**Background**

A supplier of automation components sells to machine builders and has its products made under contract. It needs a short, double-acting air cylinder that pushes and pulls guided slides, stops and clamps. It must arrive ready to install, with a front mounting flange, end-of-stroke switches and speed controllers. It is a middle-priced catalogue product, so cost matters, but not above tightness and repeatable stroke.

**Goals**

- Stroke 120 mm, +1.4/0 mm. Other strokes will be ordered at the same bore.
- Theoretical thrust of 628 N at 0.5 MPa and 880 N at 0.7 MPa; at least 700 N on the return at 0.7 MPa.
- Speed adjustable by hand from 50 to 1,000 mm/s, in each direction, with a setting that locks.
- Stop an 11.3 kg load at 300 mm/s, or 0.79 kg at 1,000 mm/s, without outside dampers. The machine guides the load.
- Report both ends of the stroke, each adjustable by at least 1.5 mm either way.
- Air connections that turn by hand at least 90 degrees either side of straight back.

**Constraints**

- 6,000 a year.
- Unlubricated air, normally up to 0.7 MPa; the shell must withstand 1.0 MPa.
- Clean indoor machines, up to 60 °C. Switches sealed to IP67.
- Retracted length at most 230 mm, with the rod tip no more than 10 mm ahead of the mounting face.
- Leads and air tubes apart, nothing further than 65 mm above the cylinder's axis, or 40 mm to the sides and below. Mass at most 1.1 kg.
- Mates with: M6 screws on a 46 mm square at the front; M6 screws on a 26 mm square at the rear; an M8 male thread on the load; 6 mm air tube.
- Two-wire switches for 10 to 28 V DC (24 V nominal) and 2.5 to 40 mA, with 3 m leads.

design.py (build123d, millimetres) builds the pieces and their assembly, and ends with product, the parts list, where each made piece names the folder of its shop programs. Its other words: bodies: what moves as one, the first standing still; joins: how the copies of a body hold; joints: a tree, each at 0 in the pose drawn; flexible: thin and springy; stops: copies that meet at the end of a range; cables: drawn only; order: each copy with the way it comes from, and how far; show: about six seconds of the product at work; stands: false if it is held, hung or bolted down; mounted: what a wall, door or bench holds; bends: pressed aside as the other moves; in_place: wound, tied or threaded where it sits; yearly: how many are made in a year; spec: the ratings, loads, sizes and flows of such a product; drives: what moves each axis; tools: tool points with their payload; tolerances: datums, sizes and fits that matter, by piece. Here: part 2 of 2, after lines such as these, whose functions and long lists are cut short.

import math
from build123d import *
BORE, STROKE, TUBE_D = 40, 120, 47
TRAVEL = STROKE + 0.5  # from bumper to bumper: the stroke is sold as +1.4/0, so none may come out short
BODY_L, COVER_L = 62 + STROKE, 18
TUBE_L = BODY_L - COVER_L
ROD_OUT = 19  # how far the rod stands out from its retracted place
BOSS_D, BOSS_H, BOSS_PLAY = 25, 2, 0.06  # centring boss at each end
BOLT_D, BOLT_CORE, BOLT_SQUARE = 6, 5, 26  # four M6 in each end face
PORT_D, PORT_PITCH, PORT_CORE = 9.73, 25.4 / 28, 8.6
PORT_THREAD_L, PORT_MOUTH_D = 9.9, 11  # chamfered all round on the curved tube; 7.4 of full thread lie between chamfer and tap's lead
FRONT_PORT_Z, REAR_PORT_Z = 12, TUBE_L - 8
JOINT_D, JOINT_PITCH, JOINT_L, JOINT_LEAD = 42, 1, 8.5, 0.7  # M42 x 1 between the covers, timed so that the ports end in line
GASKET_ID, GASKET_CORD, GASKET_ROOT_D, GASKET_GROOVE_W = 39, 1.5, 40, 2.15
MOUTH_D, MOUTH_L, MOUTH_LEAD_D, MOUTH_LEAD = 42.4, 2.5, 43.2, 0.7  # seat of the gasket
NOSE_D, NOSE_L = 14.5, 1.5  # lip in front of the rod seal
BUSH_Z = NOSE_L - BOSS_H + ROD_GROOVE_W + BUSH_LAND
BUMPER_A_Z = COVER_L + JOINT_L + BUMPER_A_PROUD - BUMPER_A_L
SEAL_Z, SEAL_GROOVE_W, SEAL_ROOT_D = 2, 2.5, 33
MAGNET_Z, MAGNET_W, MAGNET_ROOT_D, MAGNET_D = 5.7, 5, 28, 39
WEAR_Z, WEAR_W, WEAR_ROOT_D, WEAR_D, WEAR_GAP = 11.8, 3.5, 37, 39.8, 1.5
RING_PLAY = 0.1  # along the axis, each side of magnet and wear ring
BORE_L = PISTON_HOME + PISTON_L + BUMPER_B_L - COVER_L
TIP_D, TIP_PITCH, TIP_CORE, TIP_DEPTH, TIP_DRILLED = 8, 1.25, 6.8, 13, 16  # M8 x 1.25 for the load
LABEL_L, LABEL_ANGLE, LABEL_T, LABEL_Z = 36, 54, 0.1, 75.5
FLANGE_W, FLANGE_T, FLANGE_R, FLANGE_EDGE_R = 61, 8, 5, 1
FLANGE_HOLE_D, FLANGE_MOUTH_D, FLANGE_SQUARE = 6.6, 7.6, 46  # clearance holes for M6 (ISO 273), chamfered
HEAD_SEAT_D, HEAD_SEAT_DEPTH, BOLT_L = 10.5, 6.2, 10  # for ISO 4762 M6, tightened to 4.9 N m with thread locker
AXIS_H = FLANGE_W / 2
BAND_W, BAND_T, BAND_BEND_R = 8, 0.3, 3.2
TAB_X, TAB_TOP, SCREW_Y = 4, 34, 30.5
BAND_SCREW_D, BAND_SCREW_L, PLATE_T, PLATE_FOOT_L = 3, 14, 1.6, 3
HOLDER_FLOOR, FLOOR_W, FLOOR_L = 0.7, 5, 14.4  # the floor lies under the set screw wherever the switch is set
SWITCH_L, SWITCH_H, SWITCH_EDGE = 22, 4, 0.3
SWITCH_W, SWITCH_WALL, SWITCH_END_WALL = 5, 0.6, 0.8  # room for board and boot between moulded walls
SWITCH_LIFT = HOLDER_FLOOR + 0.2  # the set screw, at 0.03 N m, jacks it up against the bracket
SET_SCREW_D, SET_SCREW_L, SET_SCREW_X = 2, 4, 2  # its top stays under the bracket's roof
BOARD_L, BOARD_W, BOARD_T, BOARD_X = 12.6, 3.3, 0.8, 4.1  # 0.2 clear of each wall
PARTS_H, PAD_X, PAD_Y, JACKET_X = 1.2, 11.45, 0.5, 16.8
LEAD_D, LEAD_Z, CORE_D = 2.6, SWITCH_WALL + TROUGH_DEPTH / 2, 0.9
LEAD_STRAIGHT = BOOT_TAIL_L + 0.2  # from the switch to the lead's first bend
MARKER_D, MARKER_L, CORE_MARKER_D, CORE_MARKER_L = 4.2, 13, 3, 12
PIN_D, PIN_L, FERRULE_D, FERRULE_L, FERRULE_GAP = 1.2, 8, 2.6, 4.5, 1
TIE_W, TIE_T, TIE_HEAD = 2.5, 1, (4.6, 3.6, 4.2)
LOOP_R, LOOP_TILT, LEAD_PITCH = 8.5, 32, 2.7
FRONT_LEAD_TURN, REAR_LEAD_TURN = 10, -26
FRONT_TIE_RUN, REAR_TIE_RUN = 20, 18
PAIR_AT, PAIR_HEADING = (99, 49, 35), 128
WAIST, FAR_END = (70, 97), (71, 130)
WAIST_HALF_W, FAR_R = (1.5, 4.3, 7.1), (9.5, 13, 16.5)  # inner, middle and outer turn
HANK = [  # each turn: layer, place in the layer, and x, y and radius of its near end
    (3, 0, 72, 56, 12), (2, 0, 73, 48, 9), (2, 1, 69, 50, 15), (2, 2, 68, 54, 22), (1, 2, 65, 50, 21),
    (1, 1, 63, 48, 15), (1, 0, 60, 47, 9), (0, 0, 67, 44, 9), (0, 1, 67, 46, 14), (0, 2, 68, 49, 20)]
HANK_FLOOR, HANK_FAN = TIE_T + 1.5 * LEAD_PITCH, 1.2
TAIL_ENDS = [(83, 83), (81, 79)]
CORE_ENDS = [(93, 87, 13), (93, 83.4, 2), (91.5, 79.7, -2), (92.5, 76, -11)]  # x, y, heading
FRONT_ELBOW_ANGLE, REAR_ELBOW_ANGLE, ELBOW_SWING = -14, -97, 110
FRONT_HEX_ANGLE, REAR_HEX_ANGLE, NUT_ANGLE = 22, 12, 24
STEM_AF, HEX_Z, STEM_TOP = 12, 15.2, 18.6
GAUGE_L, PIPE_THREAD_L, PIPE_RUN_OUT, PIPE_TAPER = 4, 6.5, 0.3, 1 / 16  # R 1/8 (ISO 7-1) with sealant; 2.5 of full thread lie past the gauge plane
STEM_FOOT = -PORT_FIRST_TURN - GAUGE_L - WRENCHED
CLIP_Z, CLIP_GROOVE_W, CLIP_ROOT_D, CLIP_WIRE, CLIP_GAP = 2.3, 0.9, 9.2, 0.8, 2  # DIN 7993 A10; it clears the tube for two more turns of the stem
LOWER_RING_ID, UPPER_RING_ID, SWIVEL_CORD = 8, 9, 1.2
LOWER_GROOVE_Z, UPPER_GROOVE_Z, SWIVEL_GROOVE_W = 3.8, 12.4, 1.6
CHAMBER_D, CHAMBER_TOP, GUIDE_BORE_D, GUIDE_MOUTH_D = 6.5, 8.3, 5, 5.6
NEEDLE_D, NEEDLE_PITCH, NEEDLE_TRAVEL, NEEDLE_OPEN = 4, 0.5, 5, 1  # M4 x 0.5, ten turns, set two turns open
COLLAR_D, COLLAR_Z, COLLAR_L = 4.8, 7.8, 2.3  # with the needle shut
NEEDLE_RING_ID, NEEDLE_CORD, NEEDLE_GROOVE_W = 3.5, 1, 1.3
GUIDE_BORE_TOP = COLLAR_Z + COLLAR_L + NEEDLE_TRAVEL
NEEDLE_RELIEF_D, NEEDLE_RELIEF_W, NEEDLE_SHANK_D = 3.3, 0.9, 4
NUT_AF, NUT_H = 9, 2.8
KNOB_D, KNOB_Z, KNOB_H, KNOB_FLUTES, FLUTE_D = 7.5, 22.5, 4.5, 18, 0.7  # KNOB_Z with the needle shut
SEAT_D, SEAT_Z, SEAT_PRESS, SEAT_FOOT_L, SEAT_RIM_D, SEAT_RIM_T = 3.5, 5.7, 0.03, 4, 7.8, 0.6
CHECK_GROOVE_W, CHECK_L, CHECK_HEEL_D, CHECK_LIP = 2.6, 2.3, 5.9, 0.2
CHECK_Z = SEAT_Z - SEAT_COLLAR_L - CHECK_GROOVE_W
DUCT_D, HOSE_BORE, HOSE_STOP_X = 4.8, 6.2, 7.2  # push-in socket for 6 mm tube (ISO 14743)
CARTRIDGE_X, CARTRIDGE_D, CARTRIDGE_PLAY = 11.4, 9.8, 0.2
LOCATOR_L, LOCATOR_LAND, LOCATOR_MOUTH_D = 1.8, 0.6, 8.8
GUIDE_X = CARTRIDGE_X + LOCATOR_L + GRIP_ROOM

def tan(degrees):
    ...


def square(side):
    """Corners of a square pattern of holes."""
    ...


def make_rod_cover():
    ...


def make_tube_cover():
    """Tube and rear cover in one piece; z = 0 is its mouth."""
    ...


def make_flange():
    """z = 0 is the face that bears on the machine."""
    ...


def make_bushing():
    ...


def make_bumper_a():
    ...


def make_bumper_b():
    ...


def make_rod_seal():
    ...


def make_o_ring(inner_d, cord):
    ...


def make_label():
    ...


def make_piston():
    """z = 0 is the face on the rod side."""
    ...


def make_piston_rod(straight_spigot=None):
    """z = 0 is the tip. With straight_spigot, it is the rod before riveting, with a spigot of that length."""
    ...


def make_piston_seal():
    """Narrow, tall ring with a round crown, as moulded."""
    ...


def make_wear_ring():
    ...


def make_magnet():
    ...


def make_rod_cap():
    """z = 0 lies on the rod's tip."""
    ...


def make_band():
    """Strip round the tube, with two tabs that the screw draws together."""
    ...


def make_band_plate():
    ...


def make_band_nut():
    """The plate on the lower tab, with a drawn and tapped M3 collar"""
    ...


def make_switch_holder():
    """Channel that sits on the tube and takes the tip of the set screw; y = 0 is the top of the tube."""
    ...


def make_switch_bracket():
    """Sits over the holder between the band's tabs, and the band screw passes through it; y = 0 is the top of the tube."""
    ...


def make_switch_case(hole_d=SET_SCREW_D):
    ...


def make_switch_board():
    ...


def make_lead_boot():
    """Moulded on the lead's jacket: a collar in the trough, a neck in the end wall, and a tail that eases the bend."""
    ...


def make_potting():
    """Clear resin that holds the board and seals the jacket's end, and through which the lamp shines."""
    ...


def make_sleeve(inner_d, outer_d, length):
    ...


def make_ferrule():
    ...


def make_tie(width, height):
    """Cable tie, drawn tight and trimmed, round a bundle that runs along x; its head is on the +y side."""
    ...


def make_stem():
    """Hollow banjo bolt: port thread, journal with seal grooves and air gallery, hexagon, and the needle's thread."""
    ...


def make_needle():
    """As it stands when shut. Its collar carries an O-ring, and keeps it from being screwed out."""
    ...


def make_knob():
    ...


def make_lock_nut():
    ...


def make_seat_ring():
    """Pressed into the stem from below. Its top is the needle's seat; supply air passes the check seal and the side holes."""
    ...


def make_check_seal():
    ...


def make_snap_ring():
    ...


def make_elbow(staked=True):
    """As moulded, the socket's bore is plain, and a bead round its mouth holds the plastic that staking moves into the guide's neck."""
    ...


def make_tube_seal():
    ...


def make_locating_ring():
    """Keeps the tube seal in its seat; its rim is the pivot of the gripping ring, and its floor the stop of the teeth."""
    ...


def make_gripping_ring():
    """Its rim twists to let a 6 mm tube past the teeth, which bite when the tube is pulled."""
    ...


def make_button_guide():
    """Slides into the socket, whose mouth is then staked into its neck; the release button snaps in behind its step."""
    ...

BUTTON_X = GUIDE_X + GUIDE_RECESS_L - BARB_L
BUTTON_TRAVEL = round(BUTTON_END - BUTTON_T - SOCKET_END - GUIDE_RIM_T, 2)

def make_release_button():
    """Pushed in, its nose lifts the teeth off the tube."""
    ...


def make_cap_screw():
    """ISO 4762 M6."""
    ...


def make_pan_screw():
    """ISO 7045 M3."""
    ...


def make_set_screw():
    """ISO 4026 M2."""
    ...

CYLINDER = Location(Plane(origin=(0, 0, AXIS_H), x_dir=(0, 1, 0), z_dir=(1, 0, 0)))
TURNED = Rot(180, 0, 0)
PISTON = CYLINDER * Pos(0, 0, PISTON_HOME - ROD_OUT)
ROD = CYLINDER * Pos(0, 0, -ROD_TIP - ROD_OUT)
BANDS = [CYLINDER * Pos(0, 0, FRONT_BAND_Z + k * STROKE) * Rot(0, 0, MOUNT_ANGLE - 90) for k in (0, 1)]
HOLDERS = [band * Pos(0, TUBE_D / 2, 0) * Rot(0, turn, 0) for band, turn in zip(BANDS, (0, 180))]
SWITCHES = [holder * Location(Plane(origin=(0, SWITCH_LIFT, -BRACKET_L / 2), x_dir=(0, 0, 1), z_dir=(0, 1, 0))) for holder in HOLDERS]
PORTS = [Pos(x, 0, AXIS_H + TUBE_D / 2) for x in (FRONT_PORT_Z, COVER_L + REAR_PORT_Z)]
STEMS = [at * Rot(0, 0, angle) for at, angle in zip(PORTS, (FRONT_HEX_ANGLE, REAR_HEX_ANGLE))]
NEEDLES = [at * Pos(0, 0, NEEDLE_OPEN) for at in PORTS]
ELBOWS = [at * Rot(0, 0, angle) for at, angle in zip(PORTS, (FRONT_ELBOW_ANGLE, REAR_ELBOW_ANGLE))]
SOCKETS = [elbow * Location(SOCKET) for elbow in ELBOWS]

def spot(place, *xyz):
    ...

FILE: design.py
def way(place, *xyz):
    return spot(place, *xyz) - place.position


def heading(degrees, rise=0):
    return Vector(1, 0, rise).rotate(Axis.Z, degrees).normalized()


def lead_start(switch, turn, run, tilt):
    """From the switch through the marker to the tie, and once round the small loop: its points, the marker's place and the tie's."""
    along = way(switch, 1, 0, 0)
    straight = along.rotate(Axis.Z, turn)
    out = spot(switch, SWITCH_L + LEAD_STRAIGHT, 0, LEAD_Z)
    bent = out + (along + straight) * (LOOP_R * tan(abs(turn) / 2))
    tied = bent + straight * run
    normal = Vector(0, 0, 1).rotate(Axis((0, 0, 0), straight), tilt)
    side = normal.cross(straight)
    points = [(spot(switch, JACKET_X, 0, LEAD_Z), along), (out, along), (bent, straight), (bent + straight * MARKER_L, straight)]
    for angle in range(0, 361, 45):
        about = Axis((0, 0, 0), normal)
        rise = LEAD_PITCH * min(max(angle - 45, 0) / 270, 1)
        points.append((tied + (side - side.rotate(about, angle)) * LOOP_R + normal * rise, straight.rotate(about, angle)))
    tie = Location(Plane(origin=tied + normal * (LEAD_PITCH / 2), x_dir=-straight, z_dir=normal))
    return points, Location(Plane(origin=bent, z_dir=straight)), tie


def hank_end(centre, radius, angles, heights):
    return [(Vector(*centre, z) + heading(angle) * radius, heading(angle + 90)) for angle, z in zip(angles, heights)]


def hank(lead):
    """Ten turns from the top layer down, then half a turn on the floor to the stripped end."""
    far_angles, near_angles = (-12, 39, 90, 141, 192), (164, 217, 270, 323, 376)
    floor = TIE_T + LEAD_PITCH / 2
    heights = [HANK_FLOOR + (2 * turn[0] + lead) * LEAD_PITCH for turn in HANK] + [floor]
    points = []
    for (layer, place, x, y, radius), z, next_z in zip(HANK, heights, heights[1:]):
        points.append((Vector(WAIST[0] + WAIST_HALF_W[place], WAIST[1], z), heading(90)))
        points += hank_end((FAR_END[0] - lead * HANK_FAN, FAR_END[1] + lead * HANK_FAN), FAR_R[place], far_angles, [z] * 5)
        points.append((Vector(WAIST[0] - WAIST_HALF_W[place], WAIST[1], z), heading(270)))
        points += hank_end((x + lead * HANK_FAN, y + lead * HANK_FAN), radius, near_angles, [z + (next_z - z) * k / 5 for k in range(5)])
    points.append((Vector(WAIST[0] + WAIST_HALF_W[lead], WAIST[1], floor), heading(90)))
    points += hank_end(FAR_END, FAR_R[lead], far_angles, [LEAD_D / 2] * 5)
    points.append((Vector(WAIST[0] - WAIST_HALF_W[lead], WAIST[1], floor), heading(280)))
    return points + [(Vector(*TAIL_ENDS[lead], LEAD_D / 2), heading(-10))]


FRONT_START, FRONT_MARKER, FRONT_TIE = lead_start(SWITCHES[0], FRONT_LEAD_TURN, FRONT_TIE_RUN, -LOOP_TILT)
REAR_START, REAR_MARKER, REAR_TIE = lead_start(SWITCHES[1], REAR_LEAD_TURN, REAR_TIE_RUN, LOOP_TILT)
PAIR_TIE = Location(Plane(origin=PAIR_AT, x_dir=-heading(PAIR_HEADING, -0.35), z_dir=heading(PAIR_HEADING, 1 / 0.35)))
HANK_H = 9 * LEAD_PITCH
WAIST_TIE = Pos(*WAIST, TIE_T + HANK_H / 2) * Rot(0, 0, -90)
PAIR = [[(spot(PAIR_TIE, x, 0, side * LEAD_PITCH / 2), way(PAIR_TIE, -1, 0, 0)) for x in (TIE_W, -TIE_W)] for side in (-1, 1)]
LEADS = [FRONT_START + [(Vector(95, 33, 42), heading(50, -0.4))] + PAIR[0] + hank(0), REAR_START + PAIR[1] + hank(1)]
CORE_PLACES = [Location(Plane(origin=(x, y, CORE_MARKER_D / 2), z_dir=heading(angle))) for x, y, angle in CORE_ENDS]


def cable(d, finish, points):
    return {"d": d, "finish": finish, "through": [["frame", list(at), list(direction)] for at, direction in points]}


def cores(lead):
    """The brown and the blue core, from the board's pads into the jacket, and from its stripped end to the terminals."""
    switch, (end, out) = SWITCHES[lead], LEADS[lead][-1]
    along, found = way(switch, 1, 0, 0), []
    for k, (side, finish) in enumerate(((1, "blue plastic"), (-1, "brown plastic"))):
        found.append(cable(CORE_D, finish, [
            (spot(switch, x, -side * PAD_Y, SWITCH_WALL + BOARD_T + CORE_D / 2), along) for x in (BOARD_X + PAD_X, JACKET_X)]))
        marker = CORE_PLACES[2 * lead + k]
        ahead = way(marker, 0, 0, 1)
        found.append(cable(CORE_D, finish, [
            (end + out.rotate(Axis.Z, 90) * (side * PAD_Y), out), (marker.position, ahead), (spot(marker, 0, 0, CORE_MARKER_L + FERRULE_GAP + FERRULE_L), ahead)]))
    return found


if __name__ == "__main__":
    cap_screw, pan_screw, set_screw = make_cap_screw(), make_pan_screw(), make_set_screw()
    band, band_plate, band_nut = make_band(), make_band_plate(), make_band_nut()
    holder, bracket = make_switch_holder(), make_switch_bracket()
    case, board, boot, potting = make_switch_case(), make_switch_board(), make_lead_boot(), make_potting()
    marker = make_sleeve(LEAD_D, MARKER_D, MARKER_L)
    core_marker, ferrule = make_sleeve(CORE_D, CORE_MARKER_D, CORE_MARKER_L), make_ferrule()
    tie = make_tie(LEAD_PITCH, 2 * LEAD_PITCH)
    stem, needle, knob, lock_nut, seat_ring = make_stem(), make_needle(), make_knob(), make_lock_nut(), make_seat_ring()
    check_seal, snap_ring, elbow = make_check_seal(), make_snap_ring(), make_elbow()
    locating_ring, gripping_ring, guide, button = make_locating_ring(), make_gripping_ring(), make_button_guide(), make_release_button()
    lower_ring, upper_ring = make_o_ring(LOWER_RING_ID, SWIVEL_CORD), make_o_ring(UPPER_RING_ID, SWIVEL_CORD)
    needle_ring, tube_seal = make_o_ring(NEEDLE_RING_ID, NEEDLE_CORD), make_tube_seal()
    assembly = Compound(children=[
        CYLINDER * Pos(0, 0, -FLANGE_T) * make_flange(),  # Flange-1
        *[CYLINDER * Pos(x, y, HEAD_SEAT_DEPTH - FLANGE_T) * TURNED * cap_screw for x, y in square(BOLT_SQUARE)],  # Flange bolt
        CYLINDER * make_rod_cover(),  # Rod cover-1
        CYLINDER * Pos(0, 0, NOSE_L - BOSS_H) * make_rod_seal(),  # Rod seal-1
        CYLINDER * Pos(0, 0, BUSH_Z) * make_bushing(),  # Bushing-1
        CYLINDER * Pos(0, 0, BUMPER_A_Z) * make_bumper_a(),  # Bumper A-1
        CYLINDER * Pos(0, 0, COVER_L + GASKET_GROOVE_W - GASKET_CORD * 0.6) * make_o_ring(GASKET_ID, GASKET_CORD),  # Tube gasket-1
        CYLINDER * Pos(0, 0, COVER_L) * make_tube_cover(),  # Tube cover-1
        CYLINDER * Pos(0, 0, COVER_L + BORE_L) * TURNED * make_bumper_b(),  # Bumper B-1
        CYLINDER * Pos(0, 0, LABEL_Z) * make_label(),  # Label-1
        ROD * make_piston_rod(),  # Piston rod-1
        ROD * make_rod_cap(),  # Rod cap-1
        PISTON * make_piston(),  # Piston-1
        PISTON * Pos(0, 0, SEAL_Z + SEAL_GROOVE_W / 2) * make_piston_seal(),  # Piston seal-1
        PISTON * Pos(0, 0, MAGNET_Z + RING_PLAY) * make_magnet(),  # Magnet-1
        PISTON * Pos(0, 0, WEAR_Z + RING_PLAY) * make_wear_ring(),  # Wear ring-1
        *[at * band for at in BANDS],  # Band
        *[at * Pos(-TAB_X - BAND_T, SCREW_Y, 0) * Rot(0, 180, 0) * band_plate for at in BANDS],  # Band plate
        *[at * Pos(TAB_X + BAND_T, SCREW_Y, 0) * band_nut for at in BANDS],  # Band nut
        *[at * Pos(-TAB_X - BAND_T - PLATE_T, SCREW_Y, 0) * Rot(0, -90, 0) * pan_screw for at in BANDS],  # Band screw
        *[at * holder for at in HOLDERS],  # Switch holder
        *[at * bracket for at in HOLDERS],  # Switch bracket
        *[at * case for at in SWITCHES],  # Switch case
        *[at * Pos(BOARD_X, 0, SWITCH_WALL) * board for at in SWITCHES],  # Switch board
        *[at * boot for at in SWITCHES],  # Lead boot
        *[at * potting for at in SWITCHES],  # Potting
        *[at * Pos(SET_SCREW_X, 0, SET_SCREW_L + HOLDER_FLOOR - SWITCH_LIFT) * set_screw for at in SWITCHES],  # Set screw
        *[at * marker for at in (FRONT_MARKER, REAR_MARKER)],  # Lead marker
        *[at * tie for at in (FRONT_TIE, REAR_TIE, PAIR_TIE)],  # Cable tie
        WAIST_TIE * make_tie(2 * WAIST_HALF_W[-1] + LEAD_PITCH, HANK_H),  # Hank tie-1
        *[at * core_marker for at in CORE_PLACES],  # Core marker
        *[at * Pos(0, 0, CORE_MARKER_L + FERRULE_GAP) * ferrule for at in CORE_PLACES],  # Pin terminal
        *[at * stem for at in STEMS],  # Stem
        *[at * seat_ring for at in STEMS],  # Seat ring
        *[at * Pos(0, 0, CHECK_Z + CHECK_GROOVE_W) * TURNED * check_seal for at in PORTS],  # Check seal
        *[at * Pos(0, 0, LOWER_GROOVE_Z + SWIVEL_GROOVE_W / 2) * lower_ring for at in PORTS],  # Lower O-ring
        *[at * Pos(0, 0, UPPER_GROOVE_Z + SWIVEL_GROOVE_W / 2) * upper_ring for at in PORTS],  # Upper O-ring
        *[at * Pos(0, 0, CLIP_Z + CLIP_GROOVE_W / 2) * snap_ring for at in PORTS],  # Snap ring
        *[at * needle for at in NEEDLES],  # Needle
        *[at * Pos(0, 0, COLLAR_Z + COLLAR_L / 2) * needle_ring for at in NEEDLES],  # Needle O-ring
        *[at * Pos(0, 0, KNOB_Z) * knob for at in NEEDLES],  # Knob
        *[at * Pos(0, 0, STEM_TOP) * Rot(0, 0, NUT_ANGLE) * lock_nut for at in PORTS],  # Lock nut
        *[at * elbow for at in ELBOWS],  # Elbow
        *[at * Pos(0, 0, CARTRIDGE_X) * TURNED * tube_seal for at in SOCKETS],  # Tube seal
        *[at * Pos(0, 0, CARTRIDGE_X) * locating_ring for at in SOCKETS],  # Locating ring
        *[at * Pos(0, 0, CARTRIDGE_X + LOCATOR_L) * gripping_ring for at in SOCKETS],  # Gripping ring
        *[at * Pos(0, 0, GUIDE_X) * guide for at in SOCKETS],  # Button guide
        *[at * Pos(0, 0, BUTTON_X) * button for at in SOCKETS],  # Release button
    ])


ENDS = ((1, "front"), (2, "rear"))
UP, DOWN, FORWARD, BACK = [0, 0, 1], [0, 0, -1], [-1, 0, 0], [1, 0, 0]
TURN_PER_MM = 360 / NEEDLE_PITCH
SHUT, WIDE_OPEN = -NEEDLE_OPEN * TURN_PER_MM, (NEEDLE_TRAVEL - NEEDLE_OPEN) * TURN_PER_MM
NUT_LOOSE = round((KNOB_Z + NEEDLE_OPEN - STEM_TOP - NUT_H) * TURN_PER_MM)  # run up to the knob
PISTON_AREA = math.pi / 4 * BORE**2


def made(name, material, finish, **more):
    return {name: {"folder": name.lower().replace(" ", "_"), "material": material, "finish": finish, **more}}


def thread(male, d, pitch, start, end):
    return {"male": male, "d": d, "pitch": pitch, "from": list(start), "to": list(end)}


def port_thread(z):
    return thread(False, PORT_D, PORT_PITCH, (0, TUBE_D / 2, z), (0, TUBE_D / 2 - PORT_THREAD_L, z))


def put(names, direction, travel):
    return {"put": names if isinstance(names, list) else [names], "from": list(direction), "travel": travel}


def controller_joints(n, end):
    at = list(PORTS[n - 1].position)
    swivel = {"range": [-ELBOW_SWING - FRONT_ELBOW_ANGLE, ELBOW_SWING - FRONT_ELBOW_ANGLE]} if n == 1 else {}
    return [
        {"name": f"{end} needle", "type": "screw", "on": "frame", "moves": f"{end} needle", "at": at, "axis": UP, "pitch": NEEDLE_PITCH,
         "range": [SHUT, WIDE_OPEN], "after": {f"{end} lock nut": NUT_LOOSE}, "holds_by": [f"Lock nut-{n}", f"Stem-{n}"]},
        {"name": f"{end} lock nut", "type": "screw", "on": f"{end} needle", "moves": f"{end} lock nut", "at": at, "axis": UP, "pitch": NEEDLE_PITCH,
         "range": [0, NUT_LOOSE], "holds_by": [f"Lock nut-{n}", f"Stem-{n}"]},
        {"name": f"{end} elbow", "type": "hinge", "on": "frame", "moves": f"{end} elbow", "at": at, "axis": UP, **swivel,
         "holds_by": [f"Upper O-ring-{n}", f"Elbow-{n}"]},
        {"name": f"{end} button", "type": "slide", "on": f"{end} elbow", "moves": f"{end} button", "at": list(SOCKETS[n - 1].position),
         "axis": list(way(SOCKETS[n - 1], 0, 0, -1)), "range": [0, BUTTON_TRAVEL], "holds_by": "hand"}]


def controller_steps(n, end):
    out = way(SOCKETS[n - 1], 0, 0, 1)
    return [
        {"group": f"{end} needle", "steps": [{"put": [f"Needle-{n}"]}, put(f"Needle O-ring-{n}", DOWN, 10)]},
        {"group": f"{end} seat", "steps": [{"put": [f"Seat ring-{n}"]}, put(f"Check seal-{n}", UP, 8)]},
        # The cartridge is stacked on a mandrel; the elbow is pushed over it and staked
        {"group": f"{end} elbow", "steps": [
            {"put": [f"Button guide-{n}"]}, *[put(f"{name}-{n}", -out, 15) for name in ("Gripping ring", "Locating ring", "Tube seal", "Elbow")],
            put(f"Release button-{n}", out, 15)]},
        # A screwdriver reaches the needle's slot down the stem's thread, and winds it up from below
        {"group": f"{end} controller", "steps": [
            {"put": [f"Stem-{n}"]}, put(f"@{end} needle", DOWN, 40), put(f"@{end} seat", DOWN, 15), put(f"Lock nut-{n}", UP, 12), put(f"Knob-{n}", UP, 6),
            put(f"Upper O-ring-{n}", DOWN, 25), put(f"Lower O-ring-{n}", DOWN, 15), put(f"@{end} elbow", DOWN, 25),
            put(f"Snap ring-{n}", DOWN, 12)]},
        put(f"@{end} controller", UP, 15)]


def switch_steps(n, end):
    switch = SWITCHES[n - 1]
    along, out, across = way(switch, 1, 0, 0), way(switch, 0, 0, 1), way(BANDS[n - 1], 1, 0, 0)
    return [
        {"group": f"{end} band", "steps": [{"put": [f"Band-{n}"]}, put(f"Band plate-{n}", out, 15), put(f"Band nut-{n}", out, 15)]},
        put(f"@{end} band", BACK, BODY_L),
        put(f"Switch holder-{n}", out, 15), put(f"Switch bracket-{n}", out, 15), put(f"Band screw-{n}", -across, 20),
        {"group": f"{end} switch", "steps": [
            {"put": [f"Switch case-{n}"]}, put(f"Switch board-{n}", out, 6), put(f"Lead boot-{n}", out, 6),
            {"put": [f"Potting-{n}"], "in_place": "poured"}]},
        put(f"@{end} switch", along, 15), put(f"Set screw-{n}", out, 12)]


product = {
    "name": "Short round air cylinder, 40 mm bore, 120 mm stroke, with front flange, two switches and two speed controllers",
    "yearly": 6000,  # of this bore; tube and rod are cut to the stroke that is ordered
    "pieces": {
        **made("Tube cover", "aluminium 6061-T6", "#d4d5d0 anodised aluminium", threads=[
            thread(False, JOINT_D, JOINT_PITCH, (0, 0, MOUTH_L), (0, 0, JOINT_L)), port_thread(REAR_PORT_Z)]),
        **made("Rod cover", "aluminium 6061-T6", "#d4d5d0 anodised aluminium", threads=[
            thread(True, JOINT_D, JOINT_PITCH, (0, 0, COVER_L + GASKET_GROOVE_W), (0, 0, COVER_L + JOINT_L)), port_thread(FRONT_PORT_Z)]),
        **made("Flange", "mild steel S235", "nickel"),
        **made("Piston", "aluminium 6061-T6", "aluminium"),
        **made("Piston rod", "steel C45", "chrome", set=True, threads=[thread(False, TIP_D, TIP_PITCH, (0, 0, 0), (0, 0, TIP_DEPTH))]),
        **made("Bushing", "sintered bronze", "bronze"),
        **made("Bumper A", "TPU", "#d9b45a plastic"),
        **made("Bumper B", "TPU", "#d9b45a plastic"),
        **made("Wear ring", "acetal (POM)", "white plastic", flexible=True),
        **made("Band", "stainless spring steel 301", "stainless steel", flexible=True),
        **made("Band plate", "stainless steel 304", "stainless steel"),
        **made("Band nut", "stainless steel 304", "stainless steel"),
        **made("Switch holder", "zinc", "zinc"),
        **made("Switch bracket", "PA6", "#26282e plastic"),
        **made("Switch case", "PA6", "#26282e plastic"),
        **made("Switch board", "FR4", "green"),
        **made("Lead boot", "TPU", "#e6e4dc plastic"),
        **made("Stem", "brass C360", "nickel", threads=[
            {**thread(True, PORT_D, PORT_PITCH, (0, 0, STEM_FOOT), (0, 0, STEM_FOOT + PIPE_THREAD_L)), "taper": PIPE_TAPER},
            thread(False, NEEDLE_D, NEEDLE_PITCH, (0, 0, GUIDE_BORE_TOP), (0, 0, STEM_TOP))]),
        **made("Needle", "brass C360", "nickel", threads=[
            thread(True, NEEDLE_D, NEEDLE_PITCH, (0, 0, COLLAR_Z + COLLAR_L + NEEDLE_RELIEF_W), (0, 0, KNOB_Z))]),
        **made("Knob", "zinc", "nickel"),
        **made("Lock nut", "cold-heading steel C10C", "zinc steel", threads=[thread(False, NEEDLE_D, NEEDLE_PITCH, (0, 0, 0), (0, 0, NUT_H))]),
        **made("Seat ring", "brass C360", "brass"),
        **made("Elbow", "PBT-GF30", "#e9e2d6 plastic", set=True),
        **made("Locating ring", "acetal (POM)", "white plastic"),
        **made("Gripping ring", "stainless spring steel 301", "stainless steel", flexible=True),
        **made("Button guide", "brass C360", "nickel"),
        **made("Release button", "acetal (POM)", "#e8e8e0 plastic", flexible=True),  # its four fingers snap in behind the guide's step
        "Flange bolt": {"bought": f"ISO4762 M{BOLT_D}x{BOLT_L}"},
        "Band screw": {"bought": f"ISO7045 M{BAND_SCREW_D}x{BAND_SCREW_L}"},
        "Set screw": {"bought": f"ISO4026 M{SET_SCREW_D}x{SET_SCREW_L}"},
        "Tube gasket": {"bought": f"ORING {GASKET_ID}x{GASKET_CORD}", "material": "rubber NBR"},
        "Lower O-ring": {"bought": f"ORING {LOWER_RING_ID}x{SWIVEL_CORD}", "material": "rubber NBR"},
        "Upper O-ring": {"bought": f"ORING {UPPER_RING_ID}x{SWIVEL_CORD}", "material": "rubber NBR"},
        "Needle O-ring": {"bought": f"ORING {NEEDLE_RING_ID}x{NEEDLE_CORD}", "material": "rubber NBR"},
        # The four lip and crown seals come from a seal maker; their sizes are those of their grooves, not of a catalogue
        "Tube seal": {"bought": "miniature lip seal 6 x 8.8 x 2.1, NBR", "material": "rubber NBR", "finish": "black rubber", "grams": 0.08},
        "Check seal": {"bought": "miniature lip seal 4.5 x 6.5 x 2.3, NBR", "material": "rubber NBR", "finish": "black rubber", "grams": 0.05},
        "Rod seal": {"bought": "pneumatic lip seal 14 x 20 x 3.6, NBR", "material": "rubber NBR", "finish": "black rubber", "grams": 0.6},
        "Piston seal": {"bought": "pneumatic piston seal 40 x 33 x 2.3, NBR", "material": "rubber NBR", "finish": "black rubber", "grams": 0.9},
        "Magnet": {"bought": "rubber-bonded magnet ring 39 x 28 x 4.8, split, magnetised along its axis, Br 0.24 T +-5%", "material": "rubber NBR",
                   "finish": "#4a3830 rubber", "grams": 13},
        "Snap ring": {"bought": "round wire snap ring DIN 7993 A10", "material": "spring steel", "finish": "blackened steel", "grams": 0.1, "flexible": True},
        "Rod cap": {"bought": "soft push-on protective cap for a 14 mm rod", "material": "TPE", "finish": "#2f8fef plastic", "grams": 0.5},
        "Label": {"bought": "self-adhesive polyester label 36 x 22", "material": "PET", "finish": "white plastic", "grams": 0.1},
        "Potting": {"bought": "clear epoxy potting resin", "material": "resin", "finish": "clear", "grams": 0.1},
        "Lead marker": {"bought": "cable marker sleeve for 2.6 mm cable", "material": "PVC", "finish": "white plastic", "grams": 0.15},
        "Core marker": {"bought": "wire marker sleeve for 0.9 mm wire", "material": "PVC", "finish": "white plastic", "grams": 0.1},
        "Pin terminal": {"bought": "crimp pin terminal for 0.15 mm2 wire", "material": "copper", "finish": "tin", "grams": 0.2},
        "Cable tie": {"bought": "nylon cable tie 2.5 x 100, black", "material": "PA6", "finish": "black plastic", "grams": 0.15},
        "Hank tie": {"bought": "nylon cable tie 2.5 x 100, natural", "material": "PA6", "finish": "white plastic", "grams": 0.3},
    },
    "bodies": {
        "frame": ["Flange-1", "Rod cover-1", "Tube cover-1"],
        "rod": ["Piston rod-1", "Piston-1", "Piston seal-1", "Magnet-1", "Wear ring-1", "Rod cap-1"],
        **{f"{end} needle": [f"Needle-{n}", f"Needle O-ring-{n}", f"Knob-{n}"] for n, end in ENDS},
        **{f"{end} lock nut": [f"Lock nut-{n}"] for n, end in ENDS},
        **{f"{end} elbow": [f"{name}-{n}" for name in ("Elbow", "Tube seal", "Locating ring", "Gripping ring", "Button guide")] for n, end in ENDS},
        **{f"{end} button": [f"Release button-{n}"] for n, end in ENDS},
    },
    # The welds are spot welds; the resin that is poured into a switch case is the glue of its board and its boot
    "joins": [
        ["Bushing-1", "Rod cover-1", "press"], ["Bumper A-1", "Rod cover-1", "snap"], ["Bumper B-1", "Tube cover-1", "snap"],
        ["Piston rod-1", "Piston-1", "press"], ["Piston rod-1", "Piston-1", "stake"],
        ["Rod cap-1", "Piston rod-1", "press"], ["Label-1", "Tube cover-1", "glue"],
        *[join for n, _ in ENDS for join in (
            [f"Band-{n}", "Tube cover-1", "clamp"], [f"Band plate-{n}", f"Band-{n}", "weld"], [f"Band nut-{n}", f"Band-{n}", "weld"],
            [f"Switch board-{n}", f"Switch case-{n}", "glue"], [f"Potting-{n}", f"Switch case-{n}", "glue"], [f"Lead boot-{n}", f"Potting-{n}", "glue"],
            [f"Seat ring-{n}", f"Stem-{n}", "press"], [f"Knob-{n}", f"Needle-{n}", "press"], [f"Elbow-{n}", f"Button guide-{n}", "stake"])],
    ],
    "joints": [
        # The round rod is also free to turn, which nothing drives or holds
        {"name": "stroke", "type": "slide", "on": "frame", "moves": "rod", "at": [0, 0, AXIS_H], "axis": FORWARD, "range": [-ROD_OUT, TRAVEL - ROD_OUT]},
        *[joint for n, end in ENDS for joint in controller_joints(n, end)],
    ],
    "stops": [
        {"joint": "stroke", "at": -ROD_OUT, "between": ["Piston-1", "Bumper B-1"]},
        {"joint": "stroke", "at": TRAVEL - ROD_OUT, "between": ["Piston-1", "Bumper A-1"]},
        *[{"joint": f"{end} needle", "at": SHUT, "between": [f"Needle-{n}", f"Seat ring-{n}"]} for n, end in ENDS],
        *[{"joint": f"{end} needle", "at": WIDE_OPEN, "between": [f"Needle-{n}", f"Stem-{n}"]} for n, end in ENDS],
        *[{"joint": f"{end} button", "at": at, "between": [f"Release button-{n}", f"Button guide-{n}"]} for n, end in ENDS for at in (0, BUTTON_TRAVEL)],
    ],
    "bends": [[f"Gripping ring-{n}", f"Release button-{n}"] for n, _ in ENDS],
    # Rated at 0.5 MPa and peak at 0.7 MPa, extending; retracting, it gives 551 and 772 N
    # The needles set the speed: 50 mm/s at 0.4 turns, 1000 at nine. They are locked at two turns: 240 mm/s out and 210 in.
    "drives": [{"joint": "stroke", "by": ["Tube cover-1", "Piston-1"], "rated": round(0.5 * PISTON_AREA), "peak": round(0.7 * PISTON_AREA), "speed": 1000}],
    # The bumpers take 0.52 J, so top speed and top load don't go together: 11.3 kg to 300 mm/s, 3.9 kg to 500, 0.79 kg to 1000.
    # As the needles are set, the full load strikes with 0.34 J. The cap only guards the tip in transit, and is pulled off before the load is screwed in.
    "tools": [{"on": "Piston rod-1", "at": list(ROD.position), "payload_kg": 11.3}],
    # Air: 0.05 to 0.7 MPa from the machine's five-port valve, by 6 mm tube to each elbow; the rear one extends, the front one retracts.
    # The machine's dump valve is the stop: it takes the air off both.
    # Rail: 24 V DC (10 to 28 V) from the machine's controller, through one input to each switch, 2.5 to 40 mA.
    # Front switch (rod out): first lead; rear switch (rod in): second lead. Each is about 3 m of 2 x 0.15 mm2, brown to the input, blue to 0 V.
    "cables": [*[cable(LEAD_D, "#e2e2da plastic", lead) for lead in LEADS], *cores(0), *cores(1)],
    # Bore, rod, bushing and seals are greased for life as they go in, with 4 g of grade 2 lithium grease; the air needs no oil.
    "order": [
        {"put": ["Flange-1"]},
        {"group": "rod cover", "steps": [
            {"put": ["Rod cover-1"]}, put("Bushing-1", BACK, 30), put("Rod seal-1", FORWARD, 10), put("Bumper A-1", BACK, 10), put("Tube gasket-1", BACK, 15)]},
        put("@rod cover", BACK, 10),
        put([f"Flange bolt-{n}" for n in range(1, 5)], FORWARD, 20),
        {"group": "piston and rod", "steps": [
            {"put": ["Piston-1"]}, put("Piston rod-1", FORWARD, 25), put("Magnet-1", BACK, 15), put("Piston seal-1", FORWARD, 10), put("Wear ring-1", BACK, 10)]},
        put("@piston and rod", BACK, 70),
        {"group": "tube cover", "steps": [{"put": ["Tube cover-1"]}, put("Bumper B-1", FORWARD, TUBE_L)]},
        put("@tube cover", BACK, TUBE_L),  # over a fitting sleeve, which keeps the piston seal off the thread
        *[step for n, end in ENDS for step in switch_steps(n, end)],
        put("Label-1", UP, 10),
        *[step for n, end in ENDS for step in controller_steps(n, end)],
        put("Rod cap-1", FORWARD, 20),
        {"put": ["Lead marker-1", "Lead marker-2", *[f"Core marker-{n}" for n in range(1, 5)]], "in_place": "threaded"},
        *[put(f"Pin terminal-{n}", way(at, 0, 0, 1), 10) for n, at in enumerate(CORE_PLACES, 1)],
        {"put": ["Cable tie-1", "Cable tie-2", "Cable tie-3", "Hank tie-1"], "in_place": "tied"},
    ],
    "show": [
        {"move": {"stroke": -ROD_OUT}, "seconds": 0.5}, {"move": {"stroke": TRAVEL - ROD_OUT}, "seconds": 1.4},
        {"move": {"stroke": -ROD_OUT}, "seconds": 1.4}, {"move": {"stroke": TRAVEL - ROD_OUT}, "seconds": 1.4}, {"move": {"stroke": 0}, "seconds": 1.3}],

    # Only its press fit holds the seat ring against the shut needle. The bore's depth sets the stroke.
    "tolerances": {
        "Stem": {"features": [{"at": [CHAMBER_D / 2, 0, STEM_FOOT + SEAT_FOOT_L / 2], "size": "JS7"}]},
        "Seat ring": {"features": [{"at": [(CHAMBER_D + SEAT_PRESS) / 2, 0, STEM_FOOT + SEAT_FOOT_L / 2], "size": "js7"}]},
        "Tube cover": {"features": [{"at": [0, -BORE / 4, BORE_L], "place": 0.1}]},
    },
    "stands": False,
    "mounted": ["Flange-1"],
    "spec": {
        "grams": 940,  # 810 for the cylinder with its flange, and 130 for switches, leads, bands and controllers
        "volts": 24,
        "mates": [["Piston rod-1", "M8"], ["Flange-1", f"holes {FLANGE_SQUARE}"], ["Tube cover-1", f"holes {BOLT_SQUARE}"]],
        "work": [{"drive": "stroke", "by": "fluid", "out": "stroke", "travel": STROKE, "newtons": round(0.7 * 0.5 * PISTON_AREA), "rated": round(0.5 * PISTON_AREA)}],
        "loads": [{"in": "Tube cover-1", "bar": 10}, {"on": "Piston rod-1", "newtons": round(0.7 * PISTON_AREA), "way": FORWARD, "at": list(ROD.position)}],
        # The exhaust, which the needles throttle; supply air takes the same way back, and also folds the check seal's lip aside
        "flows": [
            {"of": "air", "bar": 7, "in": [x, 0, AXIS_H + BORE / 4], "out": list(spot(SOCKETS[n - 1], 0, 0, HOSE_STOP_X + 1)),
             "open": {f"{end} needle": WIDE_OPEN}, "shut": {f"{end} needle": SHUT}, "bore": 2.8}
            for (n, end), x in zip(ENDS, (BUMPER_A_Z, COVER_L + BORE_L - 1))],
    },
}
